Visit note: press shop, stamped steel parts

The customer wants a battery-driven transport vehicle for sheet-steel coils and press tools. It has no driver's place; the operator walks beside it with a radio control. Today a forklift and the hall crane do this work, and both are always wanted elsewhere. We expect to sell 20 a year.

**Loads.** Up to 5,000 kg. Coils are 800 to 1,100 mm across and 500 to 1,250 mm wide; the commonest is 910 × 514 mm, bore 430 mm, 2 t. Press tools have flat bases from 900 × 800 to 1,500 × 1,200 mm and need a flat surface no higher than 700 mm. The shop changes between coils and tools several times a week. Its forklift can help: forks 125 × 45 mm, set 770 mm between centres.

**Space.** The gateway between presses is 1,800 mm wide. The press bays are 3,500 mm long and are entered sideways, so the vehicle must travel lengthwise and sideways and turn on the spot.

**Duty.** 0.8 m/s, with three hours' laden driving in a shift. It recharges within eight hours from a 230 V, 16 A socket. The floor is uneven concrete, oily, with falls up to 2 per cent. Fully laden, it must hold itself on 5 per cent.

**Safety.** People work all round it. Personnel detection follows ISO 3691-4.

**Upkeep.** Their own fitters look after it with a jack, the forklift and ordinary tools. The hall crane, rated 3.2 t, must be able to lift it empty.

**Price.** About €70,000, which leaves us roughly €45,000 to build one.

**Making.** We are a general machine builder with welding, machining, sheet-metal and paint shops. Outside we can get castings, forgings, extrusions, gears, springs, heat treatment, plastic and rubber mouldings, and electronics.

## Design

I start with what reaches the floor. With 5 t aboard and about 2 t of vehicle, four wheels share 69 kN, but not equally. My axles lie 735 mm ahead of the middle and 925 behind it, and the common coil sits 64 forward. The front axle takes (925 + 64)/1,660 = 60 per cent of the load and about 56 per cent of the vehicle: 20.1 kN a wheel. I design for 20.6 kN. A 5 t coil 790 mm wide at the front posts would stand 310 forward and give 23.7, so stops must keep it nearer the middle; they aren't in the model yet.

**Getting sideways into a press bay**

A driven axle with castors cannot enter a 3.5 m bay sideways. Four steered drive wheels can, and they run on plain treads, but they need four more motors, gears and slewing bearings. Mecanum wheels do it with four motors and no steering. The price aim decides for them. I accept their costs: many rollers, high tread pressure, and a need for every wheel to stay on the floor.

Each wheel is 480 mm across with eight rollers at 45 degrees. Two aluminium discs hold each roller at both ends. The discs are 430 across, so they stand 25 mm off the floor. A roller is a steel tube under polyurethane rubber, 108 across and 28 thick in the middle. I estimate that 20.6 kN squeezes it by 4 mm: about 14 per cent in the middle and 17 or more toward the ends. I would like 15 at most, and the ends miss that by my own estimate. Their rubber must be thicker, on a larger roller or a slimmer core; the sizes have to be worked out, may cost a bigger wheel or smaller bearings, and then need a rolling test.

**Keeping four wheels down**

On uneven concrete a rigid frame would stand on three wheels and steer badly. A rocking axle avoids springs, but the two opposed drives end only 42 mm apart at the centre line, and its beam would have to pass round them. I give each wheel its own swing arm, 350 mm from pivot to axle, moving 2.5 degrees each way: 15 mm at the wheel.

The coil spring stands over the axle, 179 mm inboard of the wheel's middle. At 19 kN that twists the arm with 3.4 kNm. The contact can also move about 60 mm farther out along a slanted roller, and side thrust at peak torque adds 0.9 kNm: 5.5 in all. The pivot tube therefore runs right across the wheel bay, with its bronze bushes 290 mm apart; they take up to 19 kN each, or 7.6 MPa on 50 × 50 mm. A buffer inside the spring catches the last few millimetres, a rubber-sleeved pin ends the travel, and a damper stands beyond the axle.

**Driving and holding**

Rolling drag of 3 per cent, a 2 per cent fall and 0.2 m/s² ask 4.8 kN, or 290 Nm a wheel. A 6.4 Nm servo motor through an 80:1 planetary reducer at 90 per cent gives 460 Nm; the reducer is rated at 600. At 3,000 rpm the wheels would make 0.94 m/s, and the safety controller holds them to 0.8. Each motor has a 10 Nm spring-applied brake. Four give 4 × 800/0.24 = 13.3 kN, against 3.4 kN on a 5 per cent slope.

The reducer carries torque only. Two taper roller bearings in a turned housing carry the wheel. At the wheel's shoulder the shaft is 70 mm thick and the wheel's middle is 81 mm away. With the contact 60 mm farther out, the wheel load gives 2.9 kNm there and the rollers' side thrust at peak torque 0.9, together 113 MPa before the notch. That calls for 42CrMo4 and a rounded shoulder.

**A flat deck that also takes a coil**

A V built into the deck would cradle coils and leave nowhere for tools. So the deck is flat, 600 mm high, with 1,679 mm clear between two raised end covers. The V is a separate table. Four cone pins lead it into the deck, four long M16 screws hold it, and two pockets take the forks, each 258 × 58 mm inside.

The slopes are 26 degrees, so a coil needs 0.49 g sideways to climb out. With gear losses and rolling drag to help them, the brakes can give a vehicle with a 2 t coil at most (13.3/0.9 + 1.2)/4 = 4.0 m/s², or 0.41 g. With the smallest coil, 800 × 500 mm and about 1.4 t if its bore is 430 mm, it is (13.3/0.9 + 1.0)/3.4 = 4.6 m/s², or 0.47 g, too near on guessed figures. It also lies on the lower liners' crowns at 19 degrees and starts to roll at 0.34 g, until an upper liner catches it 22 mm on. Its hold isn't shown: it needs a strap or a steeper V. Two rubber liners on each slope curve away toward the row of post holes between them, so that a coil lies on a face and not on an edge. Posts in holes at 64 mm pitch stand at the coil's ends; the common coil fits between them with 2 mm to spare.

A tool on the bare deck has only friction to hold it. When the brakes close at once on 7 t, gear losses and rolling drag help them: 13.3/0.9 + 2.1 = 16.9 kN, or 2.4 m/s². That is three times a normal stop, and an oily tool may not follow it. Four M16 bosses therefore lie flush in the deck, 680 mm to each side of the middle and 735 mm ahead of and behind it, clear of a centred 1,500 × 1,200 mm tool lying either way. Swivel eyes take the place of their plugs. For each way the vehicle may travel, a strap runs from the two trailing eyes round the tool's leading face. A 5 t tool pulls with 16.9 × 5/7 = 12.1 kN; with the strap's two legs up to 30 degrees off the line, each eye takes 12.1/(2 × 0.87) = 7 kN. Pulling 40 mm above the deck, that bends the 8 mm plate to about 180 MPa by estimate. Four eyes and four straps, rated at 10 kN in the direction of pull, are to go with each vehicle; the model lacks them so far.

**Plate instead of patterns**

At twenty vehicles a year, cast arms or brackets would each need a pattern and machining besides. Rolled sections are cheap by the metre, but every one would have to be opened for a drive and drilled. I cut the frame from plate by laser, with slots and large holes in the same cut, and weld it. Two beams 10 mm thick and 512 deep carry the 8 mm deck. A 5 t load bunched at mid-length bends each with 24.5 × 0.735 × 0.925/1.66 = 10 kNm. Even if all of that reached the 247 mm left above a drive slot, it would give about 105 MPa.

Pivot lugs are faced and bored in line after welding, because welding moves them. Covers and doors are cut sheet. Shafts, pins and housings are turned, and the discs are milled from bar slices. Apart from jigs, the one special tool is the tread mould, which 640 treads a year can pay for.

**Power, people and wires**

Rolling at 0.8 m/s takes 1.65 kW at the floor, about 2.4 kW from the battery with losses and controls. Three hours use some 7 kWh of the 14.4 kWh in a bought 48 V, 300 Ah battery. The 50 A charger refills it in six hours.

The battery sits between the beams under a sealed hatch. Fuses, contactors, controls and charger stand in the side bays behind doors. Most cables cross the frame in grommets under the deck; those to the moving motors hang in loops.

Four laser scanners look out from the cut-off corners at 170 mm height. They leave blind wedges along the walls, so pressure-sensitive edges run all round, and until a wall has moved its own wedge's depth, it may close on it only at 0.1 m/s. A normal stop at 0.8 m/s² takes 0.4 m. On a 2 per cent fall it asks 0.08 + 0.02 = 0.10 of friction, about all that oily steel gives, so tools must be strapped or the ramp made gentler.

**Putting it together**

The frame is welded upside down on its deck, bored and painted. The servo drives go in next, while the wheel bays are open. Each wheel module is built on the bench with arm, bearings, drive and wheel, then raised from below and pinned. The other electrics and the battery follow, then trim, hatch and table. A roller can be changed on the jacked-up vehicle. A motor cannot: the opposite drive leaves no room to draw it, so its module must come out.

**Check against the brief**

- Payload 5,000 kg: not yet met, because of the tread strain and the missing stops; the changed rollers are then to be tested.
- Coils: sizes met, the smallest one's hold open. An 800 mm coil clears the fork pockets by about 7 mm; some widths leave up to a pitch of play between posts, which spacers must fill.
- Tools: met, 1,679 × 1,500 mm flat at 600 mm. A tool must span both beams; the hatch is no seat for a small one.
- Forks: met, 258 × 58 mm at 768 mm centres.
- Gateway and bay: met, 1,606 × 3,146 mm over the safety edges. Sideways travel and turning: met by the wheels. How the scanners' fields cope with such narrow places is to be tested.
- Speed, 2 per cent falls and holding on 5 per cent: met, with 0.94 m/s, 7.7 kN and 13.3 kN available.
- Uneven floor: not shown. Empty, a rear wheel can drop only 3 mm more; the floor must be measured, and springs and travel matched to it.
- Radio control: the receiver is drawn; the hand transmitter must be chosen.
- Driving time: to be tested; half the battery by estimate. Recharging: met, six hours.
- ISO 3691-4 detection: to be tested, above all the blind wedges. A stop by edge or fault is abrupt, and a loose tool can slide. The four lashing points hold a 5 t tool through such a stop, with 7 kN on eyes rated at 10; strapping it down costs time at each loading.
- Crane: met on an estimated 2,000 kg; the first vehicle must be weighed.
- Upkeep: missed for motors, the rest to be tested. A roller needs only a jack, but for a motor the crane must lift the vehicle about half a metre onto stands, so that the module comes out from below. The drives must leave room to draw a motor, or the customer agree to the crane.
- Oil: hatch and seals to be tested.
- Price: not costed; to be worked out against €45,000 before release. Four motors without steering, four like modules, laser-cut plate and a single mould serve it.

Three more limits are mine. Laden, the nose stands only about 47 mm off the floor, so this is no vehicle for ramps. With the load at the table's front it is 37 and clears 4.4 per cent, less than the 5 it must hold on: the nose must rise, or the stops prevent it. A very narrow 5 t load over a fork pocket would bring the table's shell close to yield, by estimate, and belongs near the middle. No coil in the brief is one: even solid and 1,100 mm across, 5 t of steel is 670 mm wide. And the posts are guides: a swinging coil that pushes 9 kN at a post's top puts about 9 × 580/96 = 54 kN on its foot, which bears 89 by estimate. They should go in after the coil.

The model that follows still has the thin tread ends. I will not release it until they are put right.

design.py (build123d, millimetres) builds the pieces and their assembly, and ends with product, the parts list, where each made piece names the folder of its shop programs. Its other words: bodies: what moves as one, the first standing still; joins: how the copies of a body hold; joints: a tree, each at 0 in the pose drawn; stops: copies that meet at the end of a range; loops: pins that close a linkage; couples: gears, screws, belts and cables; rolls: how it runs on the floor; springs: their two ends; cables: drawn only; order: each copy with the way it comes from, and how far; show: about six seconds of the product at work; along: threaded on before the wire is fixed; bends: pressed aside as the other moves; carries: the load of its use; yearly: how many are made in a year; spec: the ratings, loads, sizes and flows of such a product; drives: what moves each axis; tools: tool points with their payload. Part 1 of 4:

FILE: design.py
"""Battery platform vehicle for steel coils and press tools, on four sprung mecanum wheels.

x runs across the vehicle, y along it (the front is -y), z up. A wheel module is laid out in
u (outward from the centre plane), v (from the axle toward the arm's pivot) and w (up from the axle).
"""
from math import atan2, copysign, cos, degrees, radians, sin, sqrt, tan

from build123d import *


# ---------------------------------------------------------------- sizes: body
WIDTH, LENGTH, CORNER = 1500, 3040, 225
DECK_Z, DECK_T = 600, 8
WALL_T, WALL_Z, WALL_BEND = 6, 65, 8
BREAK = 0.5  # x 45 deg, ground on the cut edges of the large pieces that a hand meets, before they are coated
SKIRT_T, SKIRT_Z, SKIRT_H, SKIRT_SCREW_Z = 5, 62, 36, 89
SKIRT_SCREWS = dict(side=(-1250, -400, -130, 130, 400, 1250), end=(-465, -155, 155, 465), corner=(-110, 110))
SKIRT_SLOT = 10  # in the skirts and the safety edges' carriers, under the screws' heads: each screw may stand 2 aside
EDGE_OUT, EDGE_H, EDGE_T, EDGE_GAP = 45, 20, 3, 2  # the safety edge on the skirt: its rubber nose, its carrier, and the gap at a mitre
EDGE_CORNER = 100  # how far it stands out under a scanner
EDGE_LEAD, EDGE_PLUG, EDGE_HOLE = dict(side=-1275, end=-420), (8, 21), 11
FRONT_AXLE, REAR_AXLE = -735, 925
ARCH_W, ARCH_TOP, ARCH_R = 590, 445, 200
RIM_SIDE, RIM_CROWN, RIM_SCREW_Z, CROWN_SCREW_Z = 30, 52, (125, 235), 422
CROWN_WASHER = (6.4, 18, 1.6)  # ISO 7093 M6
WALL_ARCH_TOP = 410  # behind the rim
PANEL_T, PANEL_R, PANEL_EDGE, PANEL_LAP = 3, 8, 12, 25
DOOR, DOOR_AT, DOOR_PITCH = (430, 410), (330, 335), 80
DOOR_FITTING_Z = 365
DOOR_JAMB = 7  # behind a rear door the opening ends so far before the outrigger, which holds the wall beside the pivot lug
GEAR_DOOR, GEAR_DOOR_AT = (400, 410), (-95, 335)  # over the control gear, on the left
GEAR_FITTINGS, FAN_AT, OUTLET_AT, INLET_AT = ((80, 135), (-80, 135)), (0, -60), (0, 75), (0, -105)  # on the two left doors
VENT, VENT_T, VENT_HOLE, VENT_SCREWS, VENT_DEPTH, VENT_SLOTS = 204, 6, 177, 190, 25, (156, 8, 12)  # the usual 177 cut-out of cabinet fans
FAN_D, FAN_DEPTH, FAN_PLUG = 150, 85, (70, 70)
SWITCH_PANEL, SWITCH_AT = (255, 180), (-67, 360)
SWITCH_HOLE, SWITCH_SCREWS, KNOB_H = 48, 72, 26
END_PANEL, END_PANEL_Z = (250, 240), 320
STOP_PLATE, STOP_PLATE_Z, STOP_RISE = (145, 170), 480, 15
BEZEL, BEZEL_Z, BEZEL_EAR, BEZEL_EAR_Z = (255, 240), 240, (21, 30), 92
NICHE, NICHE_DEPTH, NICHE_T = (205, 190), 30, 2
SCANNER_SCREWS, SCANNER_PLUG_Z, SCANNER_PLUG_HOLE = (70, 60), 35, 24
SCAN_Z = 170  # under the top of the lying 200 mm test piece of ISO 3691-4, laden or empty
FITTING_HOLE = 22.5  # IEC 60947-5-1, 22 mm panel fittings
LAMP, LAMP_NICHE, LAMP_Z, LAMP_TILT = (150, 64, 60), (178, 116), 500, 35
LAMP_OUT, LAMP_DROP, LAMP_SUNK = 48, 12, 14  # its pivot: from the niche's back, under the niche's middle, and behind the wall's face
LAMP_BRACKET_H, LAMP_SCREWS, LAMP_HOLE, LAMP_HOLE_RISE, LAMP_PLUG_DROP = 96, ((45, 40), (-45, 40)), 30, 5, 14
TAG_T, SIDE_TAG, SIDE_TAG_Z, END_TAG, END_TAG_AT = 1, (245, 92), 503, (130, 90), (370, 513)
COVER, COVER_Y, COVER_H, COVER_T = (660, 325), 1002, 42, 5
ANGLE_W, ANGLE_H, ANGLE_HOLE, ANGLE_SCREW_Z, ANGLE_PITCH = 95, 40, 60, 22, 115
EYE_AT = (650, 1050)
LASHING_AT = (680, 735)  # clear of the table, and of a 1500 x 1200 tool lying either way

# ---------------------------------------------------------------- sizes: frame
FLOOR_Z, FLOOR_T, FLOOR_LAP = 80, 5, 32
BEAM_X, BEAM_T, BEAM_SLOT = 340, 10, (170, 345)
BEAM_WINDOWS = ((1365, 220, 340, 420), (-1045, 260, 325, 370), (-1365, 220, 340, 420))  # y, length, z, height
WEB_T, STATIONS = 6, (-1220, -310, 500, 1220)
SNIPE = 12
END_WINDOW, MIDDLE_WINDOW = (500, 340), (460, 280)
COVER_OPENING = (600, 265)
HATCH, HATCH_Y, HATCH_GAP = (624, 750), 95, 1
LEDGE_T, LEDGE_OUT, LEDGE_IN, LEDGE_R = 8, 18, 32, 10
HATCH_SCREW_PITCH, HATCH_SINK, HATCH_EYES = 190, 13.5, 400
HATCH_SEAL, HATCH_GROOVE = (10, 5), (12, 3.5, 8)  # a foam strip, squeezed by 30%; its groove's width, depth, and middle from the opening
BELLY_T, BELLY_SCREWS = 3, (-270, -90, 90, 270)
RAIL, RAIL_T = (580, 60), 15
RIB_V, RIB_LOW = 70, 495
CABLE_Z, CABLE_HOLE, LANE_X, INNER_LANE_X, BEAM_HOLES_Y = 542, 64, 585, 280, (-258, 100, 448)
EYE_BOSS, TABLE_BOSS = (80, 48, 40), (56, 44, 25)  # body, spigot, depth under the deck
EYE_PAD_T, EYE_PAD_TAPER, EYE_PAD_TIP, EYE_PAD_R = 15, (25, 90), 50, 15  # it tapers from and to, inward of the eye
WELD_PLAY, WELD_CHAMFER = 0.4, 4

# ---------------------------------------------------------------- sizes: V table and load
TABLE_W, TABLE_L, TABLE_TOP, TABLE_T, BASE_T = 1200, 1670, 875, 6, 8
TABLE_FLAT, SLOPE, SLOPE_L = 80, 26, 528
TABLE_RIBS, TABLE_RIB_T = (-640, -192, 0, 192, 640), 8
RIB_WINDOW = (455, 712, 130)  # x, z, diameter
POCKET_RIB_WINDOW = (470, 755, 100)
BASE_WINDOWS_X, BASE_WINDOWS_Y = ((380, 250), (0, 290), (-380, 250)), ((0, 450), (675, 260), (-675, 260))
LINER_T, LINER_END, UPPER_LINER, LOWER_LINER = 15, 15, (10, 316), (396, 510)  # from and to, down the slope
LINER_CROWN_R, LINER_CROWN_W = 200, 60  # each liner curves away toward the posts' row, so that a coil bears on its face and clears its edge
POST_X, POST_PITCH, POST_HOLES, POST_SLOT = 200, 64, 24, (61, 52)
POST_D, POST_TOP, POST_NECK_Z = 60, 1280, 740
SOCKET_D, SOCKET_PLAY, SOCKET_BAR_W, SOCKET_BAR_L = 50, 0.4, 70, 1580
POST_SHOULDER, POST_FOOT, POST_FOOT_PLAY, POST_PASS = 42, 36, 0.8, 52  # a post passes bar and fork channel, and its foot stands in the base
POSTS_Y = (-5.5 * POST_PITCH, 3.5 * POST_PITCH)
FORK_Y, FORK_W, FORK_H, FORK_T, FORK_L, FORK_NOTCH = 384, 266, 62, 4, 1280, 452
TABLE_SCREW_AT, TABLE_ACCESS = (555, 580), 42
SCREW_TUBE = (42, 22, 36, 30)  # outside, bore, counterbore, pilot: it leads a table screw to its boss, with 3 of float all round
TABLE_WASHER = (17, 30, 3)  # ISO 7089 M16
TABLE_PIN_AT, TABLE_PIN = (550, 740), (50, 72, 64, 6)  # shank and its length, head and its height: it leads the table in between the raised covers
TABLE_PIN_CONE, TABLE_PIN_PLAY = (22, 22), 1.5  # tip and length: they catch 15 mm aside, and are the table's four feet
TABLE_PIN_FLOAT = 6  # each way, in the slot and in the two holes that don't locate
COIL_D, COIL_BORE, COIL_W, STRAP_W = 910, 430, 514, 30

# ---------------------------------------------------------------- sizes: wheel
WHEEL_R, WHEEL_U, ROLLERS, ROLLER_ANGLE = 240, 625, 8, 45
ROLLER_CIRCLE, ROLLER_L, ROLLER_END_R, TREAD_EDGE = 186, 244, 33, 2  # the rollers hand over 112 from their middles
CORE_D, CORE_BORE, CORE_L = 52, 43, 246
NEEDLE, NEEDLE_PRESS = (35, 45, 30), 0.03  # NK 35/30, in an N6 seat
THRUST, THRUST_PLAY = (26, 44, 1.5), 0.15  # ISO 6525 thrust washer; the play at each end
THRUST_COLLAR, LIP_BORE = (44.9, 7), 45.3
ROLLER_SEAL, SEAL_GROOVE = (42, 2), (41.9, 1.2, 2.6)  # O-ring; its groove's diameter, start and width
SEAT_D, SEAT_S, AXLE_SCREW_S, AXLE_L = 25, 125, 136, 294  # the axle's seat, then along the roller from its middle
AXLE_BODY, AXLE_D, AXLE_END_D, AXLE_FLAT, AXLE_TAP = 42, 34.98, 24.98, 2, 24  # the flat's height over the axis
DISC_D, DISC_T, DISC_GAP, DISH_D, DISC_WEB = 430, 50, 124, 276, 20
POCKET_R = 54
HUB_WAIST = (106, 48)
HUB_D, HUB_SPIGOT, HUB_SPIGOT_L, HUB_PCD, HUB_SCREWS, HUB_TAP = 158, 100, 19, 130, 8, 24
DOWEL = (8, 24)
CAP_T, CAP_PCD, CAP_TAP = 12, 42, 22
PILOT = 6  # drilled beyond a blind thread

# ---------------------------------------------------------------- sizes: drive and suspension
WHEEL_SEAT, WHEEL_KEY = 70, (20, 12, 7.5, 125)  # DIN 6885 A: width, height, depth in the shaft, length
STUB_D, STUB_KEY = 45, (14, 9, 5.5, 63)
TAPER = (65, 100, 23, 17.5)  # ISO 355 32013 X: bore, outside, width, cup
OUTER_TAPER = (75, 115, 25, 19)  # ISO 355 32015 X
CONE_FILLET, HUB_FILLET = 1.5, 4  # at the shaft's two loaded shoulders
SEAT_OVERRUN = 5  # each bearing's seat runs on so far, before the cone between them
CONE_PRESS, CUP_PRESS, WHEEL_PLAY = 0.03, 0.04, 0.04  # n6, N7 and f6
SEAL = (95, 120, 12)  # DIN 3760
LOCK_NUT = (85, 12, 2)  # KMK 13, M65 x 2: outside, width, pitch
KEY_HOLE_U, KEY_HOLE, KEY_HOLE_TAP = 392, 6.8, 12  # a hex key reaches the nut's locking screw through the housing's flange
STUB_U, THREAD_U, INNER_CUP_U, OUTER_CUP_U, SEAL_U = 312, 383, 420, 489, 516
HOUSING_D, HOUSING_SHOULDER, FLANGE_D, FLANGE_U, FLANGE_PCD, FLANGE_SCREWS = 140, (90, 104), 196, 382, 170, 8
REGISTER = 110
REDUCER_D, REDUCER_U, REDUCER_FLANGE, REDUCER_SPLIT_U, RATIO = 142, 232, 14, 300, 80
MOTOR_SQUARE, MOTOR_FLANGE, MOTOR_PCD, MOTOR_U, MOTOR_SHAFT, MOTOR_TAIL = 130, 12, 145, 85, 22, 15
MOTOR_NM, MOTOR_PEAK_NM, MOTOR_RPM, GEAR_EFFICIENCY = 6.4, 12.5, 3000, 0.9
BRAKE_D, BRAKE_L, BRAKE_PCD = 110, 36, 96
ENCODER_D, ENCODER_L, ENCODER_PCD = 58, 28, 70
ARM_L, ARM_T, ARM_R, ARM_END_R, ARM_FLAT, ARM_U, ARM_SWING = 350, 20, 105, 55, 70, (400, 480), 2.5
ARM_WEB, ARM_WEB_T, ARM_WEB_IN = 200, 8, 12
JIG_HOLES, JIG_HOLE = ((110, 62), (110, -62), (285, 0)), 8  # they hold the arm for welding and boring
PAD, PAD_T = (124, 140), 12
TUBE_D, TUBE_BORE, TUBE_U = 80, 56, (377, 717)
NIPPLE_U = 640  # it fills the tube between the bushes
BUSH_D, BUSH_L, BUSH_FLANGE, BUSH_PRESS = 60, 50, (76, 4.7), 0.08  # the bore closes by as much when pressed
PIN_D, PIN_PLAY, PIN_U, LUG_T, LUG_R = 50, 0.06, 316, 22, 45
LUG_PLATE, LUG_LEAD = 25, 1  # the lugs are faced and bored after welding, which leaves the arm 0.6 of end play
BAR_HOLE, PLUG_PRESS = 52, 1.5  # in beam and side wall: the boring bar passes, and later a drift
STOP_V, STOP_NECK, BUFFER_D, BUFFER_L, BUFFER_U, BUFFER_PRESS = 150, 34, 49, 25, 398, 1
KEEPER_T, KEEPER_H, KEEPER_BITE, KEEPER_SCREWS = 12, 50, 8, 80
SPRING_U, SPRING_D, SPRING_WIRE, SPRING_COILS, SPRING_FITTED, SPRING_FREE = 446, 120, 23, 4, 200, 217  # 780 N/mm
SPIGOT, SPIGOT_PILOT, SPIGOT_GUIDE, SPIGOT_TAP = (70, 46), (30, 10), 14, 20
BUMP, BUMP_STUD = (63, 100), (12, 16)  # inside the coil spring, 1200 N/mm
SPRING_PLATE_L, SPRING_PLATE_T = 165, 15
DAMPER_V, DAMPER_L, DAMPER_LUG_R, DAMPER_ACCESS = -150, 305, 30, 34  # upright, beyond the axle, where it travels 22 each way
DAMPER_EYE, DAMPER_TUBE, DAMPER_ROD, DAMPER_STROKE = (44, 29.6), (56, 42, 225), 16, 25  # outside and width; outside, from and to; each way
DAMPER_SCREW = (20, 30, 22, 30, 14)  # ISO 7379, M16: shoulder and its length, thread's length, head and its height

# ---------------------------------------------------------------- sizes: electrics
BATTERY, BATTERY_FOOT, BATTERY_SCREWS = (540, 600, 340), (30, 8), (440, 630)
BATTERY_PLUGS = dict(plus=(200, -7), minus=(110, 17), data=(20, 5))
DRIVE, DRIVE_AT, DRIVE_SCREWS = (240, 170, 80), (140, 490), (210, 150)
PLATE, PLATE_T, PLATE_Z, PLATE_SCREWS, POWER_Y, CONTROL_Y = (310, 320), 4, 320, (280, 290), DOOR_AT[0], GEAR_DOOR_AT[0]
MOUNT = (20, 15)
FOOT_T, FOOT_W, PLUG_H = 3, 14, 12
SAFETY_PLUGS = (*[(kind, k) for kind in ("stop", "scanner", "edge", "drive", "encoder", "brake") for k in range(4)],
                *[("coil", k) for k in range(3)], "board", "vehicle", "radio", "reset", "inlet", "brake supply")
# Cased units: case, place on the plate, and each socket's place and diameter
UNITS = {
    "Main fuse": ((50, 100, 50), [(90, 70)], {"in": (0, 30, 22), "out": (0, -30, 22)}),
    "Control fuse": ((44, 50, 45), [(22, 60)], {"in": (0, 13, 12), "out": (0, -13, 12)}),
    "Charge fuse": ((44, 60, 45), [(10, -32)], {"in": (0, 15, 22), "out": (0, -15, 16)}),
    "Contactor": ((90, 70, 80), [(-65, 85), (-65, -25)], {"a": (-26, 12, 22), "b": (26, 12, 22), "coil": (0, -20, 12)}),
    "Precharge unit": ((70, 30, 35), [(75, -35)], {"in": (-22, 0, 12), "coil": (0, 0, 12), "out": (22, 0, 12)}),
    "Distribution block": ((250, 40, 55), [(0, -117)], {"plus": (-108, 0, 22), "aux": (-80, 0, 12), "minus": (108, 0, 22),
                                                       **{k: (-48 + 36 * k, 0, 26) for k in range(4)}}),
    "Safety controller": ((240, 80, 85), [(0, 95)], {key: (22 * (k // 3 - 5), 26 - 26 * (k % 3), 14) for k, key in enumerate(SAFETY_PLUGS)}),
    "Vehicle controller": ((125, 40, 90), [(67, -118)], {"bus": (-35, 0, 14), "drives": (35, 0, 14)}),
    "Converter": ((125, 40, 100), [(-67, -118)], {"plus": (-45, 0, 12), "minus": (-15, 0, 12), "out": (20, 0, 14), "brakes": (45, 0, 14)}),
    "Radio receiver": ((60, 80, 35), [(105, -28)], {"data": (0, -25, 14), "stop": (0, 0, 12), "aerial": (0, 25, 10)}),
}
POWER_UNITS = ("Main fuse", "Control fuse", "Charge fuse", "Contactor", "Precharge unit", "Distribution block")
CONTROL_UNITS = ("Safety controller", "Vehicle controller", "Converter", "Radio receiver")
CHARGER_H = 110
EARTH_STUD_AT, EARTH_STUD = (-75, -105), (6, 12)  # on the charger's door
EARTH_AT, EARTH_LUG = (155, 400), (12, 1, 5, 20)  # y and z on the beam; ring, its thickness, barrel, length
BOARD, BOARD_T, BOARD_AT, STANDOFF = (160, 100), 1.6, (-35, -25), (4.2, 12)
BOARD_HOLE, BOARD_SCREWS = 3.2, ((150, 90), (44, 48))
BOARD_PLUGS = dict(supply=(-56, -38), front_lamp=(-28, -38), rear_lamp=(-6, -38), pilot=(16, -38), buzzer=(38, -38),
                   safety=(-45, 38), vehicle=(-15, 38), radio=(15, 38), battery=(45, 38))
CLEARANCE = {3: 3.4, 4: 4.5, 5: 5.5, 6: 6.6, 8: 9, 10: 11, 12: 13.5, 16: 17.5}  # ISO 273
PITCH = {3: 0.5, 4: 0.7, 5: 0.8, 6: 1, 8: 1.25, 10: 1.5, 12: 1.75, 16: 2, 22: 1.5, 30: 3.5, 65: 2}

# ---------------------------------------------------------------- sizes that follow
HALF_W, HALF_L = WIDTH / 2, LENGTH / 2
UNDER_DECK, INSIDE = DECK_Z - DECK_T, HALF_W - WALL_T
BEAM_OUT = BEAM_X + BEAM_T
SIDE_END, END_HALF = HALF_L - CORNER, HALF_W - CORNER
SKIRT_MIDDLE = SKIRT_Z + SKIRT_H / 2
EDGE_NOSE = SKIRT_T + EDGE_T + EDGE_OUT
LAMP_BACK = LAMP_SUNK + LAMP_OUT + PANEL_T
LEDGE_OPENING = (HATCH[0] - 2 * LEDGE_IN, HATCH[1] - 2 * LEDGE_IN)
BASE_TOP, SLOPE_X = DECK_Z + BASE_T, TABLE_W / 2 - TABLE_FLAT
POST_ROW = [POST_PITCH * (k - (POST_HOLES - 1) / 2) for k in range(POST_HOLES)]
ROLLER_R = WHEEL_R - ROLLER_CIRCLE
THRUST_S = SEAT_S - THRUST_COLLAR[1] - THRUST_PLAY - THRUST[2]
NEEDLE_S = THRUST_S - NEEDLE[2]
SOCKET_Z, TABLE_SCREW_Z = BASE_TOP + FORK_H, TABLE_TOP - 16
MITRE = tan(radians(22.5))
HUB_U = WHEEL_U - DISC_GAP / 2 - HUB_SPIGOT_L
HUB_L = DISC_GAP + 2 * HUB_SPIGOT_L
SHAFT_END_U, NOSE_U = HUB_U + HUB_L - 2, SEAL_U + SEAL[2]
BRAKE_U = MOTOR_U - BRAKE_L
STOP_TRAVEL = (ARM_L - STOP_V) * sin(radians(ARM_SWING))
SPRING_W = ARM_R + PAD_T
DAMPER_U, DAMPER_ARM = ARM_U[1] - DAMPER_SCREW[1] / 2, ARM_L - DAMPER_V
DAMPER_SWING = [a + degrees(atan2(DAMPER_ARM * (1 - cos(radians(a))), DAMPER_L - DAMPER_ARM * sin(radians(a)))) for a in (-ARM_SWING, ARM_SWING)]
PLATE_X = BEAM_OUT + MOUNT[1]
BATTERY_Z = FLOOR_Z + RAIL_T
X, Y, Z = Vector(1, 0, 0), Vector(0, 1, 0), Vector(0, 0, 1)
BOTH = (1, -1)
MODULES = {"front right": (1, FRONT_AXLE, 1), "front left": (-1, FRONT_AXLE, 1),
           "rear right": (1, REAR_AXLE, -1), "rear left": (-1, REAR_AXLE, -1)}  # side, axle, way to the pivot
BASE = (Align.CENTER, Align.CENTER, Align.MIN)


# ================================================================ helpers
def at(origin, z=Z, x=None):
    return Location(Plane(origin, x_dir=x, z_dir=z))


def grid(across, along, centre=(0, 0)):
    return [(centre[0] + i * across / 2, centre[1] + j * along / 2) for j in BOTH for i in BOTH]


def ring(diameter, count, start=0):
    return [(diameter / 2 * cos(a), diameter / 2 * sin(a)) for a in (radians(start + 360 * k / count) for k in range(count))]


def panel_screws(size, centre=(0, 0)):
    return grid(size[0] - 2 * PANEL_EDGE, size[1] - 2 * PANEL_EDGE, centre)


def door_screws(size, centre=(0, 0)):
    return panel_screws(size, centre) + [(centre[0] + i * (size[0] / 2 - PANEL_EDGE), centre[1]) for i in BOTH]


def bezel_screws(side=1, z=0):
    """Two of them stand in the ears, toward the end wall."""
    return [(side * x, z + j * y) for j in BOTH
            for x, y in ((BEZEL[0] / 2 - PANEL_EDGE, BEZEL[1] / 2 - PANEL_EDGE), (PANEL_EDGE - BEZEL[0] / 2 - BEZEL_EAR[0], BEZEL_EAR_Z))]


def rim_screws(axle=0):
    return [(axle + i * (ARCH_W / 2 - PANEL_EDGE), z) for i in BOTH for z in RIM_SCREW_Z]


def hatch_screws(y=0):
    across, along = (size / 2 - PANEL_EDGE for size in HATCH)
    return ([(i * across, y + (k - 1.5) * HATCH_SCREW_PITCH) for i in BOTH for k in range(4)]
            + [(k * HATCH_SCREW_PITCH, y + j * along) for j in BOTH for k in (-1, 0, 1)])


def hatch_band(width):
    """A band along the middle of the hatch's seal."""
    with BuildSketch() as sketch:
        for out, mode in ((HATCH_GROOVE[2] + width / 2, Mode.ADD), (HATCH_GROOVE[2] - width / 2, Mode.SUBTRACT)):
            RectangleRounded(LEDGE_OPENING[0] + 2 * out, LEDGE_OPENING[1] + 2 * out, LEDGE_R + out, mode=mode)
    return sketch.sketch


def skirt_holes(row, z=SKIRT_SCREW_Z):
    """The two round holes in the middle of a side or an end place the strip; all other screws stand in slots."""
    middle = sorted(SKIRT_SCREWS[row], key=abs)[:2] if row != "corner" else []
    with BuildSketch() as sketch:
        for x in SKIRT_SCREWS[row]:
            with Locations((x, z)):
                Circle(CLEARANCE[6] / 2) if x in middle else SlotOverall(SKIRT_SLOT, CLEARANCE[6])
    return sketch.sketch


def vent_screws(centre=(0, 0)):
    return grid(VENT_SCREWS, VENT_SCREWS, centre)


def angle_screws():
    return [(i * (COVER[0] / 2 + ANGLE_HOLE), j * COVER_Y + k * ANGLE_PITCH) for j in BOTH for i in BOTH for k in (-1, 0, 1)]


def belly_span(bay):
    """From and to of the cover under the front (0) or rear (2) drive bay."""
    return STATIONS[bay] + WEB_T, STATIONS[bay + 1] - WEB_T


def belly_screws(bay):
    start, end = belly_span(bay)
    return [(x, y) for y in (start + PANEL_EDGE, end - PANEL_EDGE) for x in BELLY_SCREWS]


def unit_screws(name, centre=(0, 0)):
    length, width, _ = UNITS[name][0]
    return grid(length - 2 * FOOT_W, width + FOOT_W, centre)


def board_screws(centre=(0, 0)):
    return [p for size in BOARD_SCREWS for p in grid(*size, centre)]


def round_holes(points, diameter):
    """Holes in the sketch that is being drawn."""
    with Locations(*points):
        Circle(diameter / 2, mode=Mode.SUBTRACT)


def window(centre, size, radius=PANEL_R):
    """A window with round corners in the sketch that is being drawn."""
    with Locations(centre):
        RectangleRounded(*size, radius, mode=Mode.SUBTRACT)


def opening(centre, panel):
    """The opening that a screwed panel covers."""
    window(centre, (panel[0] - 2 * PANEL_LAP, panel[1] - 2 * PANEL_LAP))


def bores(plane, points, diameter, depth):
    """Holes from a plane into the part that is being built."""
    with Locations(plane), Locations(*points):
        Cylinder(diameter / 2, depth, align=(Align.CENTER, Align.CENTER, Align.MAX), mode=Mode.SUBTRACT)


def outline(points, plane=Plane.XY):
    """A closed outline; a point's third number is the radius of that corner."""
    with BuildSketch(plane) as sketch:
        with BuildLine():
            Polyline(*[p[:2] for p in points], close=True)
        make_face()
        for p in points:
            if len(p) > 2:
                fillet(sketch.vertices().sort_by_distance((*p[:2], 0))[0], p[2])
    return sketch.sketch


def half_section(points):
    """Half the section of a round piece: radius and height."""
    return outline(points, Plane.XZ)


def bent_section(points, thickness, radius, plane):
    """The section of a bent sheet. The points are its outside, and every bend turns left."""
    corners = [Vector(p) for p in points]
    lefts = [Z.cross(b - a).normalized() for a, b in zip(corners, corners[1:])]
    mitres = [lefts[0], *((a + b) / (1 + a.dot(b)) for a, b in zip(lefts, lefts[1:])), lefts[-1]]
    inner = [p + m * thickness for p, m in zip(corners, mitres)]

    def side(line, r):
        return [(p.X, p.Y, r) if 0 < k < len(line) - 1 else (p.X, p.Y) for k, p in enumerate(line)]

    return outline(side(corners, radius + thickness) + side(inner, radius)[::-1], plane)


def channel_section(width, height, thickness, plane):
    """A U whose back lies at 0 and whose legs stand up."""
    return bent_section([(-width / 2, height), (-width / 2, 0), (width / 2, 0), (width / 2, height)], thickness, thickness, plane)


def arch(axle, width, top, radius, bottom):
    return outline([(axle - width / 2, bottom), (axle + width / 2, bottom), (axle + width / 2, top, radius), (axle - width / 2, top, radius)])


def sniped(x0, x1, z0, z1):
    """A web whose corners are cut away to pass the seams that it crosses."""
    return outline([(x0 + SNIPE, z0), (x1 - SNIPE, z0), (x1, z0 + SNIPE), (x1, z1 - SNIPE),
                    (x1 - SNIPE, z1), (x0 + SNIPE, z1), (x0, z1 - SNIPE), (x0, z0 + SNIPE)])


def end_line(out, short):
    """The outside of an end wall or skirt from above, its middle at the origin, each wing stopping short of the side."""
    half, wing = END_HALF + out * MITRE, CORNER + (out * MITRE - short) / sqrt(2)
    return [(-half - wing, wing - out), (-half, -out), (half, -out), (half + wing, wing - out)]


def corner_plane(side, out=0):
    """The outside of an end wall's wing, in the wall's own coordinates; its y is the height above the floor."""
    normal = Vector(side, -1, 0).normalized()
    return Plane(Vector(side * (END_HALF + CORNER / 2), CORNER / 2, 0) + normal * out, x_dir=Z.cross(normal), z_dir=normal)


def on_slope(down, lift=0):
    """x and z of a point so far down the V's slope, and so far above it."""
    a = radians(SLOPE)
    return SLOPE_X - down * cos(a) - lift * sin(a), TABLE_TOP - down * sin(a) + lift * cos(a)


def under_slope(x):
    """The height of the shell's underside."""
    return TABLE_TOP - (SLOPE_X - x) * tan(radians(SLOPE)) - TABLE_T / cos(radians(SLOPE))


def slope_plane(down=0):
    """The V's slope on the +x side: its x points uphill, its y along the vehicle."""
    x, z = on_slope(down)
    a = radians(SLOPE)
    return Plane((x, 0, z), x_dir=(cos(a), 0, sin(a)), z_dir=(-sin(a), 0, cos(a)))


def roller_plane(hand, k):
    """The middle of roller k in a disc's coordinates: z along the roller toward this disc, x away from the axle."""
    a, lean = radians(180 + 360 * k / ROLLERS), radians(ROLLER_ANGLE)
    out = Vector(cos(a), sin(a), 0)
    return Plane(out * ROLLER_CIRCLE - Z * DISC_GAP / 2, x_dir=out, z_dir=Z.cross(out) * hand * sin(lean) + Z * cos(lean))


# ================================================================ frame
def make_deck():
    with BuildPart() as part:
        with BuildSketch():
            r = WALL_BEND + WALL_T
            half = [(END_HALF, -HALF_L, r), (HALF_W, -SIDE_END), (HALF_W, SIDE_END), (END_HALF, HALF_L, r)]
            add(outline(half + [(-p[0], -p[1], *p[2:]) for p in half]))
            window((0, HATCH_Y), HATCH, 20)
            for j in BOTH:
                window((0, j * COVER_Y), COVER_OPENING, 20)
            round_holes(grid(2 * EYE_AT[0], 2 * EYE_AT[1]), EYE_BOSS[1] + WELD_PLAY)
            round_holes(grid(2 * TABLE_SCREW_AT[0], 2 * TABLE_SCREW_AT[1]) + grid(2 * LASHING_AT[0], 2 * LASHING_AT[1]), TABLE_BOSS[1] + WELD_PLAY)
            # One round hole places the table, the slot diagonally across from it turns it, and the other two pins hang free
            (x, y), hole = TABLE_PIN_AT, TABLE_PIN[0] + TABLE_PIN_PLAY
            round_holes([(x, -y)], hole)
            with Locations((-x, y)):
                SlotCenterToCenter(2 * TABLE_PIN_FLOAT, hole, rotation=degrees(atan2(y, -x)), mode=Mode.SUBTRACT)
            round_holes([(x, y), (-x, -y)], hole + 2 * TABLE_PIN_FLOAT)
            round_holes(angle_screws(), 8)
        extrude(amount=DECK_T)
    return part.part


def make_hatch_ledge(grooved=True):
    with BuildPart() as part:
        with BuildSketch():
            RectangleRounded(HATCH[0] + 2 * LEDGE_OUT, HATCH[1] + 2 * LEDGE_OUT, 30)
            window((0, 0), LEDGE_OPENING, LEDGE_R)
            round_holes(hatch_screws(), 6)
        extrude(amount=LEDGE_T)
        if grooved:
            with BuildSketch(Plane.XY.offset(LEDGE_T)):
                add(hatch_band(HATCH_GROOVE[0]))
            extrude(amount=-HATCH_GROOVE[1], mode=Mode.SUBTRACT)
    return part.part


def boss(size, thread):
    """A tapped boss under the deck; its spigot is welded in a chamfer and dressed flush with the top."""
    body, spigot, depth = size
    with BuildPart() as part:
        revolve(half_section([(thread / 2, -depth), (body / 2 - 1, -depth), (body / 2, 1 - depth), (body / 2, 0), (spigot / 2, 0),
                              (spigot / 2, DECK_T - WELD_CHAMFER), (spigot / 2 - WELD_CHAMFER, DECK_T), (thread / 2, DECK_T)]), Axis.Z)
    return part.part


def make_eye_boss():
    return boss(EYE_BOSS, 30)


def make_eye_pad():
    """A doubler under the deck round an eye's boss, out to the side wall; at the rear its flank lies on the spring rib."""
    wall, half, tip = INSIDE - EYE_AT[0], EYE_AT[1] - REAR_AXLE - RIB_V - WEB_T / 2, EYE_PAD_TIP / 2
    start, end = EYE_PAD_TAPER
    with BuildPart() as part:
        with BuildSketch():
            add(outline([(wall, -half), (wall, half), (-start, half), (-end, tip, EYE_PAD_R), (-end, -tip, EYE_PAD_R), (-start, -half)]))
            round_holes([(0, 0)], EYE_BOSS[0] + WELD_PLAY)
        extrude(amount=EYE_PAD_T)
    return part.part


def make_table_boss():
    """Welded in blank, then drilled and tapped. Four are first spotted through the table's screw tubes; the outer four take lashing eyes."""
    return boss(TABLE_BOSS, 16)


def make_main_beam():
    """Closed along the side bays, so that the fan's air stays in them and the wheels' dust out."""
    with BuildPart() as part:
        with BuildSketch():
            add(sniped(WALL_T - HALF_L, HALF_L - WALL_T, FLOOR_Z, UNDER_DECK))
            for y, length, z, height in BEAM_WINDOWS:
                window((y, z), (length, height), 40)
            round_holes([(y, CABLE_Z) for y in BEAM_HOLES_Y], CABLE_HOLE)
            for axle, way in ((FRONT_AXLE, 1), (REAR_AXLE, -1)):
                add(arch(axle, BEAM_SLOT[0], BEAM_SLOT[1], 70, 0), mode=Mode.SUBTRACT)
                round_holes([(axle + way * v, WHEEL_R) for v in (STOP_V, ARM_L)], BAR_HOLE)
                round_holes([(axle + way * (STOP_V + ARM_L + i * KEEPER_SCREWS) / 2, WHEEL_R) for i in BOTH], 8)
                round_holes([(axle + way * DAMPER_V, WHEEL_R + DAMPER_L)], DAMPER_ACCESS)
                round_holes(grid(*DRIVE_SCREWS, (axle + way * DRIVE_AT[0], DRIVE_AT[1])), 6)
            round_holes([EARTH_AT], 6)
            for y in (POWER_Y, CONTROL_Y):
                round_holes(grid(*PLATE_SCREWS, (y, PLATE_Z)), 6)
        extrude(amount=BEAM_T / 2, both=True)
    return part.part


def make_cross_member():
    with BuildPart() as part:
        with BuildSketch():
            add(sniped(-BEAM_X, BEAM_X, FLOOR_Z, UNDER_DECK))
            round_holes([(i * INNER_LANE_X, CABLE_Z) for i in BOTH], CABLE_HOLE)
            window((0, PLATE_Z - 30), MIDDLE_WINDOW, 50)
        extrude(amount=WEB_T / 2, both=True)
    return part.part


def make_end_cross_member():
    with BuildPart() as part:
        with BuildSketch():
            add(sniped(-BEAM_X, BEAM_X, FLOOR_Z, UNDER_DECK))
            window((0, (FLOOR_Z + UNDER_DECK) / 2), END_WINDOW, 50)
        extrude(amount=WEB_T / 2, both=True)
    return part.part


def make_outrigger():
    with BuildPart() as part:
        with BuildSketch():
            add(sniped(BEAM_OUT, INSIDE, FLOOR_Z, UNDER_DECK))
            round_holes([(LANE_X, CABLE_Z)], CABLE_HOLE)
        extrude(amount=WEB_T / 2, both=True)
    return part.part


def make_spring_rib():
    with BuildPart() as part:
        with BuildSketch():
            add(sniped(BEAM_OUT, INSIDE, RIB_LOW, UNDER_DECK))
            round_holes([(LANE_X, CABLE_Z)], CABLE_HOLE)
        extrude(amount=WEB_T / 2, both=True)
    return part.part


def make_spring_plate():
    """It lies between its two ribs."""
    near, far, half = BEAM_OUT - SPRING_U, BEAM_OUT - SPRING_U + SPRING_PLATE_L, RIB_V - WEB_T / 2
    with BuildPart() as part:
        with BuildSketch():
            add(outline([(near, -half), (far, -half, 10), (far, half, 10), (near, half)]))
            round_holes([(0, 0)], SPIGOT_PILOT[0] + WELD_PLAY)
        extrude(amount=SPRING_PLATE_T)
    return part.part


def make_spring_spigot():
    r, height, pilot, depth = SPIGOT[0] / 2, SPIGOT[1], SPIGOT_PILOT[0] / 2, SPIGOT_PILOT[1]
    with BuildPart() as part:
        revolve(half_section([(0, -depth), (pilot - 1, -depth), (pilot, 1 - depth), (pilot, 0), (r, 0),
                              (r, SPIGOT_GUIDE), (r - 4, height), (0, height)]), Axis.Z)
        bores(Plane.XY.offset(height), [(0, 0)], BUMP_STUD[0], SPIGOT_TAP)
        bores(Plane.XY.offset(height), [(0, 0)], 10.2, SPIGOT_TAP + PILOT)
    return part.part


def make_damper_lug():
    """It hangs in the corner of deck and spring rib; the damper's screw is at the origin."""
    r, rib, deck = DAMPER_LUG_R, -DAMPER_V - RIB_V - WEB_T / 2, UNDER_DECK - WHEEL_R - DAMPER_L
    with BuildPart() as part:
        with BuildSketch():
            add(outline([(-r, -r, r - 5), (rib, -r), (rib, deck - SNIPE), (rib - SNIPE, deck), (-r, deck)]))
            round_holes([(0, 0)], 16)
        extrude(amount=ARM_T / 2, both=True)
    return part.part


def lug(plate, pins, faced):
    """Its welded face at z = 0; as cut, or faced and chamfered."""
    with BuildPart() as part:
        extrude(plate, LUG_T if faced else LUG_PLATE)
        with Locations(Plane.XY.offset(LUG_T if faced else LUG_PLATE)), Locations(*pins):
            CounterSinkHole(PIN_D / 2, PIN_D / 2 + LUG_LEAD, counter_sink_angle=90) if faced else Hole(PIN_D / 2)
    return part.part


def make_inner_lug(faced=True):
    with BuildSketch() as plate:
        SlotCenterToCenter(ARM_L - STOP_V, 2 * LUG_R)
    return lug(plate.sketch, ring(ARM_L - STOP_V, 2), faced)


def make_outer_lug(faced=True):
    with BuildSketch() as plate:
        RectangleRounded(2 * LUG_R, 3 * LUG_R, 15)
    return lug(plate.sketch, [(0, 0)], faced)


def side_wall(side, panel_at, size, screws):
    """Each has a door at the rear, and a panel or second door in front of it."""
    front, rear = DOOR_AT[0] - DOOR[0] / 2 + PANEL_LAP, STATIONS[2] - WEB_T / 2 - DOOR_JAMB
    with BuildPart() as part:
        with BuildSketch():
            add(outline([(-SIDE_END, WALL_Z), (SIDE_END, WALL_Z), (SIDE_END, UNDER_DECK), (-SIDE_END, UNDER_DECK)]))
            for axle, way in ((FRONT_AXLE, 1), (REAR_AXLE, -1)):
                add(arch(axle, ARCH_W - 2 * PANEL_LAP, WALL_ARCH_TOP, ARCH_R - 15, 0), mode=Mode.SUBTRACT)
                round_holes(rim_screws(axle) + [(axle, CROWN_SCREW_Z)], 6)
                round_holes([(axle + way * ARM_L, WHEEL_R)], BAR_HOLE)  # plugged flush in the body's colour
            window(((front + rear) / 2, DOOR_AT[1]), (rear - front, DOOR[1] - 2 * PANEL_LAP))
            opening(panel_at, size)
            round_holes(door_screws(DOOR, DOOR_AT) + screws(size, panel_at), 6)
            round_holes([(y, SKIRT_SCREW_Z) for y in SKIRT_SCREWS["side"]], 6)
            round_holes([(side * EDGE_LEAD["side"], SKIRT_SCREW_Z)], EDGE_HOLE)
        extrude(amount=WALL_T / 2, both=True)
    return part.part


def make_side_wall():
    return side_wall(1, SWITCH_AT, SWITCH_PANEL, panel_screws)


def make_left_side_wall():
    return side_wall(-1, GEAR_DOOR_AT, GEAR_DOOR, door_screws)


def make_end_wall():
    with BuildPart() as part:
        extrude(bent_section(end_line(0, WALL_T / sqrt(2)), WALL_T, WALL_BEND, Plane.XY.offset(WALL_Z)), UNDER_DECK - WALL_Z, dir=Z)
        with BuildSketch(Plane.XZ):
            with Locations((0, END_PANEL_Z)):
                RectangleRounded(END_PANEL[0] - 2 * PANEL_LAP, END_PANEL[1] - 2 * PANEL_LAP, PANEL_R)
            with Locations((0, LAMP_Z)):
                RectangleRounded(LAMP_NICHE[0] - 2 * PANEL_T, LAMP_NICHE[1] - 2 * PANEL_T, 4)
        extrude(amount=-WALL_T, mode=Mode.SUBTRACT)
        bores(Plane.XZ, [(EDGE_LEAD["end"], SKIRT_SCREW_Z)], EDGE_HOLE, WALL_T)
        bores(Plane.XZ, panel_screws(END_PANEL, (0, END_PANEL_Z)) + [(x, SKIRT_SCREW_Z) for x in SKIRT_SCREWS["end"]], 6, WALL_T)
        for side in BOTH:
            wing = corner_plane(side)
            with BuildSketch(wing):
                with Locations((0, BEZEL_Z)):
                    RectangleRounded(NICHE[0] + 6, NICHE[1] + 6, 4)
                with Locations((0, STOP_PLATE_Z + STOP_RISE)):
                    Circle(35)
            extrude(amount=-WALL_T, mode=Mode.SUBTRACT)
            bores(wing, bezel_screws(side, BEZEL_Z) + panel_screws(STOP_PLATE, (0, STOP_PLATE_Z))
                  + [(s, SKIRT_SCREW_Z) for s in SKIRT_SCREWS["corner"]], 6, WALL_T)
    return part.part


def make_middle_floor():
    front, rear = STATIONS[1], STATIONS[2]
    half = [(BEAM_OUT, front - FLOOR_LAP), (BEAM_OUT, front - 9), (INSIDE, front - 9), (INSIDE, rear + 9), (BEAM_OUT, rear + 9), (BEAM_OUT, rear + FLOOR_LAP)]
    with BuildPart() as part:
        with BuildSketch():
            add(outline(half + [(-x, y) for x, y in half[::-1]]))
            round_holes(belly_screws(0)[4:] + belly_screws(2)[:4], 5)
        extrude(amount=FLOOR_T)
    return part.part


def make_end_floor():
    near, far = STATIONS[3] - FLOOR_LAP, HALF_L - WALL_T
    with BuildPart() as part:
        with BuildSketch():
            add(outline([(-BEAM_OUT - 8, near), (BEAM_OUT + 8, near), (BEAM_OUT + 8, far), (-BEAM_OUT - 8, far)]))
            round_holes(belly_screws(2)[4:], 5)
        extrude(amount=FLOOR_T)
    return part.part


def make_battery_rail():
    with BuildPart() as part:
        with BuildSketch():
            RectangleRounded(*RAIL, 6)
            round_holes([(i * BATTERY_SCREWS[0] / 2, (BATTERY_SCREWS[1] - BATTERY[1]) / 2) for i in BOTH], 10)
        extrude(amount=RAIL_T)
    return part.part


# ================================================================ covers and trim
def make_battery_hatch():
    """One closed plate of 29 kg that bears on the ledge all round. Its two M10 holes take lifting eyes, and are plugged in use."""
    with BuildPart() as part:
        with BuildSketch():
            RectangleRounded(HATCH[0] - 2 * HATCH_GAP, HATCH[1] - 2 * HATCH_GAP, 20)
            round_holes(ring(HATCH_EYES, 2, 90), 10)
        extrude(amount=DECK_T)
        with Locations(Plane.XY.offset(DECK_T)), Locations(*hatch_screws()):
            CounterSinkHole(CLEARANCE[6] / 2, HATCH_SINK / 2, counter_sink_angle=90)
    return part.part


def make_hatch_seal():
    """At its free height."""
    with BuildPart() as part:
        extrude(hatch_band(HATCH_SEAL[0]), HATCH_SEAL[1])
    return part.part


def belly_cover(bay):
    start, end = belly_span(bay)
    with BuildPart() as part:
        with BuildSketch():
            with Locations((0, (start + end) / 2)):
                RectangleRounded(2 * BEAM_OUT, end - start, PANEL_R)
            round_holes(belly_screws(bay), CLEARANCE[5])
        extrude(amount=BELLY_T)
    return part.part


def make_front_belly_cover():
    return belly_cover(0)


def make_rear_belly_cover():
    return belly_cover(2)


def tray(size, height, thickness):
    """A sheet with four flanges, its back at z = 0; each flange stops 1 short of the next bend."""
    short = 2 * thickness + 1
    with BuildPart() as part:
        extrude(channel_section(size[0], height, thickness, Plane.XZ), size[1] / 2 - short, both=True)
        extrude(channel_section(size[1], height, thickness, Plane.YZ), size[0] / 2 - short, both=True)
    return part.part


def make_raised_cover():
    with BuildPart() as part:
        add(tray(COVER, COVER_H, COVER_T))
        bores(Plane.YZ.offset(COVER[0] / 2), [(k * ANGLE_PITCH, COVER_H - ANGLE_SCREW_Z) for k in (-1, 0, 1)], CLEARANCE[8], COVER[0])
    return part.part


def make_cover_angle():
    with BuildPart() as part:
        extrude(bent_section([(0, ANGLE_H), (0, 0), (ANGLE_W, 0)], COVER_T, COVER_T, Plane.XZ), COVER[1] / 2, both=True)
        bores(Plane.XY.offset(COVER_T), [(ANGLE_HOLE, k * ANGLE_PITCH) for k in (-1, 0, 1)], CLEARANCE[8], COVER_T)
        bores(Plane.YZ.offset(COVER_T), [(k * ANGLE_PITCH, ANGLE_SCREW_Z) for k in (-1, 0, 1)], CLEARANCE[8], COVER_T)
    return part.part


def make_side_skirt():
    with BuildPart() as part:
        with BuildSketch():
            RectangleRounded(2 * SIDE_END, SKIRT_H, 2)
            add(skirt_holes("side", SKIRT_SCREW_Z - SKIRT_MIDDLE), mode=Mode.SUBTRACT)
            round_holes([(EDGE_LEAD["side"], SKIRT_SCREW_Z - SKIRT_MIDDLE)], EDGE_HOLE)
        extrude(amount=SKIRT_T / 2, both=True)
    return part.part


def make_end_skirt():
    with BuildPart() as part:
        extrude(bent_section(end_line(SKIRT_T, 3), SKIRT_T, SKIRT_T, Plane.XY.offset(SKIRT_Z)), SKIRT_H, dir=Z)
        extrude(Plane.XZ.offset(SKIRT_T) * skirt_holes("end"), -SKIRT_T, mode=Mode.SUBTRACT)
        bores(Plane.XZ.offset(SKIRT_T), [(EDGE_LEAD["end"], SKIRT_SCREW_Z)], EDGE_HOLE, SKIRT_T)
        for side in BOTH:
            extrude(corner_plane(side, SKIRT_T) * skirt_holes("corner"), -SKIRT_T, mode=Mode.SUBTRACT)
    return part.part


def make_arch_rim():
    with BuildPart() as part:
        with BuildSketch():
            add(arch(0, ARCH_W, ARCH_TOP, ARCH_R, SKIRT_Z + SKIRT_H + 1))
            add(arch(0, ARCH_W - 2 * RIM_SIDE, ARCH_TOP - RIM_CROWN, ARCH_R - 15, 0), mode=Mode.SUBTRACT)
            round_holes(rim_screws() + [(0, CROWN_SCREW_Z)], CLEARANCE[6])
        extrude(amount=PANEL_T)
    return part.part

def panel(size, screws, holes=(), vent_at=None):
    """A screwed panel; holes are (places, diameter)."""
    with BuildPart() as part:
        with BuildSketch():
            RectangleRounded(*size, PANEL_R)
            round_holes(screws, CLEARANCE[6])
            for points, diameter in holes:
                round_holes(points, diameter)
            if vent_at:
                window(vent_at, (VENT_HOLE, VENT_HOLE))
                round_holes(vent_screws(vent_at), 5)
        extrude(amount=PANEL_T)
    return part.part


DOOR_FITTINGS = [(0, DOOR_FITTING_Z - DOOR_AT[1] + k * DOOR_PITCH) for k in (1, 0, -1)]


def make_control_door():
    return panel(DOOR, door_screws(DOOR), [(DOOR_FITTINGS, FITTING_HOLE)])


def make_gear_door():
    return panel(GEAR_DOOR, door_screws(GEAR_DOOR), [(GEAR_FITTINGS, FITTING_HOLE)], FAN_AT)


def switch_holes(x=0, y=0):
    return [([(x, y)], SWITCH_HOLE), ([(x + i * SWITCH_SCREWS / 2, y) for i in BOTH], CLEARANCE[6])]


def make_switch_panel():
    return panel(SWITCH_PANEL, panel_screws(SWITCH_PANEL), switch_holes())


def make_charger_door():
    return panel(DOOR, door_screws(DOOR), switch_holes(*INLET_AT) + [([EARTH_STUD_AT], EARTH_STUD[0])], OUTLET_AT)


def make_end_panel():
    return panel(END_PANEL, panel_screws(END_PANEL))


def make_stop_plate():
    return panel(STOP_PLATE, panel_screws(STOP_PLATE), [([(0, STOP_RISE)], FITTING_HOLE)])


def make_scanner_bezel():
    with BuildPart() as part:
        with BuildSketch():
            RectangleRounded(*BEZEL, PANEL_R)
            with Locations(*[(-BEZEL[0] / 2, j * BEZEL_EAR_Z) for j in BOTH]):
                RectangleRounded(2 * BEZEL_EAR[0], BEZEL_EAR[1], PANEL_R)
            window((0, 0), (NICHE[0] - 2 * NICHE_T, NICHE[1] - 2 * NICHE_T), 4)
            round_holes(bezel_screws(), CLEARANCE[6])
        extrude(amount=PANEL_T)
    return part.part


def make_scanner_niche():
    with BuildPart() as part:
        add(tray(NICHE, NICHE_DEPTH, NICHE_T))
        bores(Plane.XY.offset(NICHE_T), grid(*SCANNER_SCREWS), CLEARANCE[5], NICHE_T)
        bores(Plane.XY.offset(NICHE_T), [(0, SCANNER_PLUG_Z)], SCANNER_PLUG_HOLE, NICHE_T)
    return part.part


def make_lamp_niche():
    """Welded behind the end wall, so that only the lamp's face stands out."""
    with BuildPart() as part:
        add(tray(LAMP_NICHE, LAMP_BACK - WALL_T, PANEL_T))
        bores(Plane.XY.offset(PANEL_T), LAMP_SCREWS, 5, PANEL_T)
        bores(Plane.XY.offset(PANEL_T), [(0, LAMP_HOLE_RISE)], LAMP_HOLE, PANEL_T)
    return part.part


def make_lamp_bracket():
    width = LAMP[0] + 2 * PANEL_T
    with BuildPart() as part:
        extrude(channel_section(width, LAMP_OUT + 18, PANEL_T, Plane.XZ), LAMP_BRACKET_H / 2, both=True)
        chamfer(part.edges().filter_by(Axis.X).group_by(Axis.Z)[-1], 22)
        bores(Plane.XY.offset(PANEL_T), LAMP_SCREWS, CLEARANCE[5], PANEL_T)
        bores(Plane.XY.offset(PANEL_T), [(0, LAMP_HOLE_RISE)], LAMP_HOLE + 5, PANEL_T)
        bores(Plane.YZ.offset(width / 2), [(-LAMP_DROP, LAMP_OUT)], CLEARANCE[8], width)
    return part.part


def tag(size):
    with BuildPart() as part:
        with BuildSketch():
            RectangleRounded(*size, 4)
        extrude(amount=TAG_T)
    return part.part


def make_rating_plate():
    return tag(SIDE_TAG)


def make_type_plate():
    return tag(END_TAG)


# ================================================================ V table
def make_table_base():
    with BuildPart() as part:
        with BuildSketch():
            Rectangle(TABLE_W, TABLE_L)
            with Locations((0, FORK_Y), (0, -FORK_Y)):
                Rectangle(FORK_L, FORK_W)
            for x, across in BASE_WINDOWS_X:
                for y, along in BASE_WINDOWS_Y:
                    window((x, y), (across, along), 25)
            round_holes([(i * POST_X, y) for i in BOTH for y in POST_ROW], POST_FOOT)
            round_holes(grid(2 * TABLE_SCREW_AT[0], 2 * TABLE_SCREW_AT[1]), SCREW_TUBE[3] + WELD_PLAY)
            round_holes(grid(2 * TABLE_PIN_AT[0], 2 * TABLE_PIN_AT[1]), TABLE_PIN[0] + WELD_PLAY)
        extrude(amount=BASE_T)
    return part.part


def make_table_pin():
    r, length, head, height = TABLE_PIN[0] / 2, TABLE_PIN[1], TABLE_PIN[2] / 2, TABLE_PIN[3]
    tip, cone = TABLE_PIN_CONE[0] / 2, TABLE_PIN_CONE[1]
    with BuildPart() as part:
        revolve(half_section([(0, -length), (tip, -length), (r, cone - length), (r, 0), (head, 0), (head, height), (0, height)]), Axis.Z)
    return part.part


def make_screw_tube():
    r, bore, head, pilot = (d / 2 for d in SCREW_TUBE)
    seat, top, foot = TABLE_SCREW_Z - TABLE_WASHER[2] - BASE_TOP, TABLE_TOP - TABLE_T - BASE_TOP, 1 - BASE_T
    with BuildPart() as part:
        revolve(half_section([(bore, foot), (pilot - 1, foot), (pilot, foot + 1), (pilot, 0), (r, 0), (r, top), (head, top), (head, seat),
                              (bore + 0.5, seat), (bore, seat - 0.5)]), Axis.Z)
    return part.part


def rib_outline():
    """The V's section under the shells."""
    inner, top, foot = TABLE_W / 2 - TABLE_T, TABLE_TOP - TABLE_T, on_slope(SLOPE_L + 8, -TABLE_T)
    half = [(inner, BASE_TOP), (inner, top, WALL_BEND + 1), (SLOPE_X + TABLE_T * tan(radians(SLOPE / 2)), top, WALL_BEND + 1), foot]
    return outline(half + [(-p[0], *p[1:]) for p in half[::-1]])


def make_table_end():
    with BuildPart() as part:
        extrude(rib_outline(), TABLE_T / 2, both=True)
    return part.part


def make_table_rib():
    with BuildPart() as part:
        with BuildSketch():
            add(rib_outline())
            round_holes([(i * RIB_WINDOW[0], RIB_WINDOW[1]) for i in BOTH], RIB_WINDOW[2])
            for i in BOTH:
                window((i * POST_X, TABLE_TOP), (SOCKET_BAR_W + 6, 2 * (TABLE_TOP - SOCKET_Z)), 3)
        extrude(amount=TABLE_RIB_T / 2, both=True)
    return part.part


def make_pocket_rib():
    """It carries the slope over a fork pocket, from the shell's wall to the socket bar."""
    with BuildPart() as part:
        with BuildSketch():
            add(rib_outline())
            with Locations((POST_X + SOCKET_BAR_W / 2, SOCKET_Z)):
                Rectangle(TABLE_W, TABLE_W, align=Align.MIN, mode=Mode.INTERSECT)
            round_holes([POCKET_RIB_WINDOW[:2]], POCKET_RIB_WINDOW[2])
        extrude(amount=TABLE_T / 2, both=True)
    return part.part


def make_socket_bar():
    """The posts' upper bearing, one to a row. It lies on the ribs and fork channels, and is welded with mandrels through it into the base's holes."""
    half = SOCKET_BAR_W / 2
    with BuildPart() as part:
        extrude(outline([(-half, 0), (half, 0), *[(x, under_slope(POST_X + x) - SOCKET_Z) for x in (half, -half)]], Plane.XZ), SOCKET_BAR_L / 2, both=True)
        bores(Plane.XY.offset(SOCKET_BAR_W), [(0, y) for y in POST_ROW], SOCKET_D, SOCKET_BAR_W)
    return part.part


def make_fork_channel():
    """Posts that stand in it are drawn before the table is lifted off."""
    with BuildPart() as part:
        extrude(channel_section(FORK_W, FORK_H, FORK_T, Plane.YZ), FORK_L / 2, both=True)
        bores(Plane.XY.offset(FORK_T), [(i * POST_X, y - FORK_Y) for i in BOTH for y in POST_ROW if abs(y - FORK_Y) < FORK_W / 2], POST_PASS, FORK_T)
    return part.part


def make_table_shell():
    post_down = (SLOPE_X - POST_X) / cos(radians(SLOPE)) + TABLE_T / 2 * tan(radians(SLOPE))
    with BuildPart() as part:
        line = [(TABLE_W / 2, BASE_TOP), (TABLE_W / 2, TABLE_TOP), (SLOPE_X, TABLE_TOP), on_slope(SLOPE_L)]
        extrude(bent_section(line, TABLE_T, WALL_BEND, Plane.XZ), TABLE_L / 2, both=True)
        with BuildSketch(slope_plane()):
            with Locations(*[(-post_down, y) for y in POST_ROW]):
                SlotOverall(*POST_SLOT)
            with Locations(*[(-SLOPE_L, j * FORK_Y) for j in BOTH]):
                RectangleRounded(2 * (SLOPE_L - FORK_NOTCH), FORK_W + 1, 3)
        extrude(amount=-TABLE_T, mode=Mode.SUBTRACT)
        with BuildSketch(Plane.YZ.offset(TABLE_W / 2)):
            with Locations(*[(j * FORK_Y, BASE_TOP) for j in BOTH]):
                RectangleRounded(FORK_W + 1, 2 * FORK_H + 1, 2 * FORK_T)
        extrude(amount=-TABLE_T, mode=Mode.SUBTRACT)
        bores(Plane.XY.offset(TABLE_TOP), [(TABLE_SCREW_AT[0], j * TABLE_SCREW_AT[1]) for j in BOTH], TABLE_ACCESS, TABLE_T)
    return part.part


def crown_section(edge):
    """What the crown takes off a liner, along its edge at this x."""
    with BuildSketch(Plane.XZ) as sketch:
        with Locations((edge, LINER_T)):
            Rectangle(2 * LINER_CROWN_W, 2 * LINER_T)
        with Locations((edge - copysign(LINER_CROWN_W, edge), LINER_T - LINER_CROWN_R)):
            Circle(LINER_CROWN_R, mode=Mode.SUBTRACT)
    return sketch.sketch


def make_upper_liner():
    width = UPPER_LINER[1] - UPPER_LINER[0]
    with BuildPart() as part:
        with BuildSketch():
            RectangleRounded(width, TABLE_L - 2 * LINER_END, 5)
        extrude(amount=LINER_T)
        extrude(crown_section(-width / 2), TABLE_L / 2, both=True, mode=Mode.SUBTRACT)
    return part.part


def make_lower_liner():
    width = LOWER_LINER[1] - LOWER_LINER[0]
    with BuildPart() as part:
        with BuildSketch():
            RectangleRounded(width, TABLE_L - 2 * LINER_END, 5)
            for j in BOTH:
                window((-width / 2, j * FORK_Y), (2 * (LOWER_LINER[1] - FORK_NOTCH), FORK_W + 4), 5)
        extrude(amount=LINER_T)
        extrude(crown_section(width / 2), TABLE_L / 2, both=True, mode=Mode.SUBTRACT)
    return part.part


def post_profile():
    """z = 0 at the shoulder that stands on the table's base."""
    r, spigot, foot, tip = POST_D / 2, (SOCKET_D - SOCKET_PLAY) / 2, (POST_FOOT - POST_FOOT_PLAY) / 2, 0.5 - BASE_T
    neck, top = POST_NECK_Z - BASE_TOP, POST_TOP - BASE_TOP
    return [(0, tip), (foot - 1, tip), (foot, tip + 1), (foot, 0), (POST_SHOULDER / 2, 0), (spigot, FORK_H - 2 * FORK_T), (spigot, neck - 6), (r, neck + 9),
            (r, top - 5), (r - 5, top), (0, top)]


def make_post():
    with BuildPart() as part:
        revolve(half_section(post_profile()), Axis.Z)
    return part.part
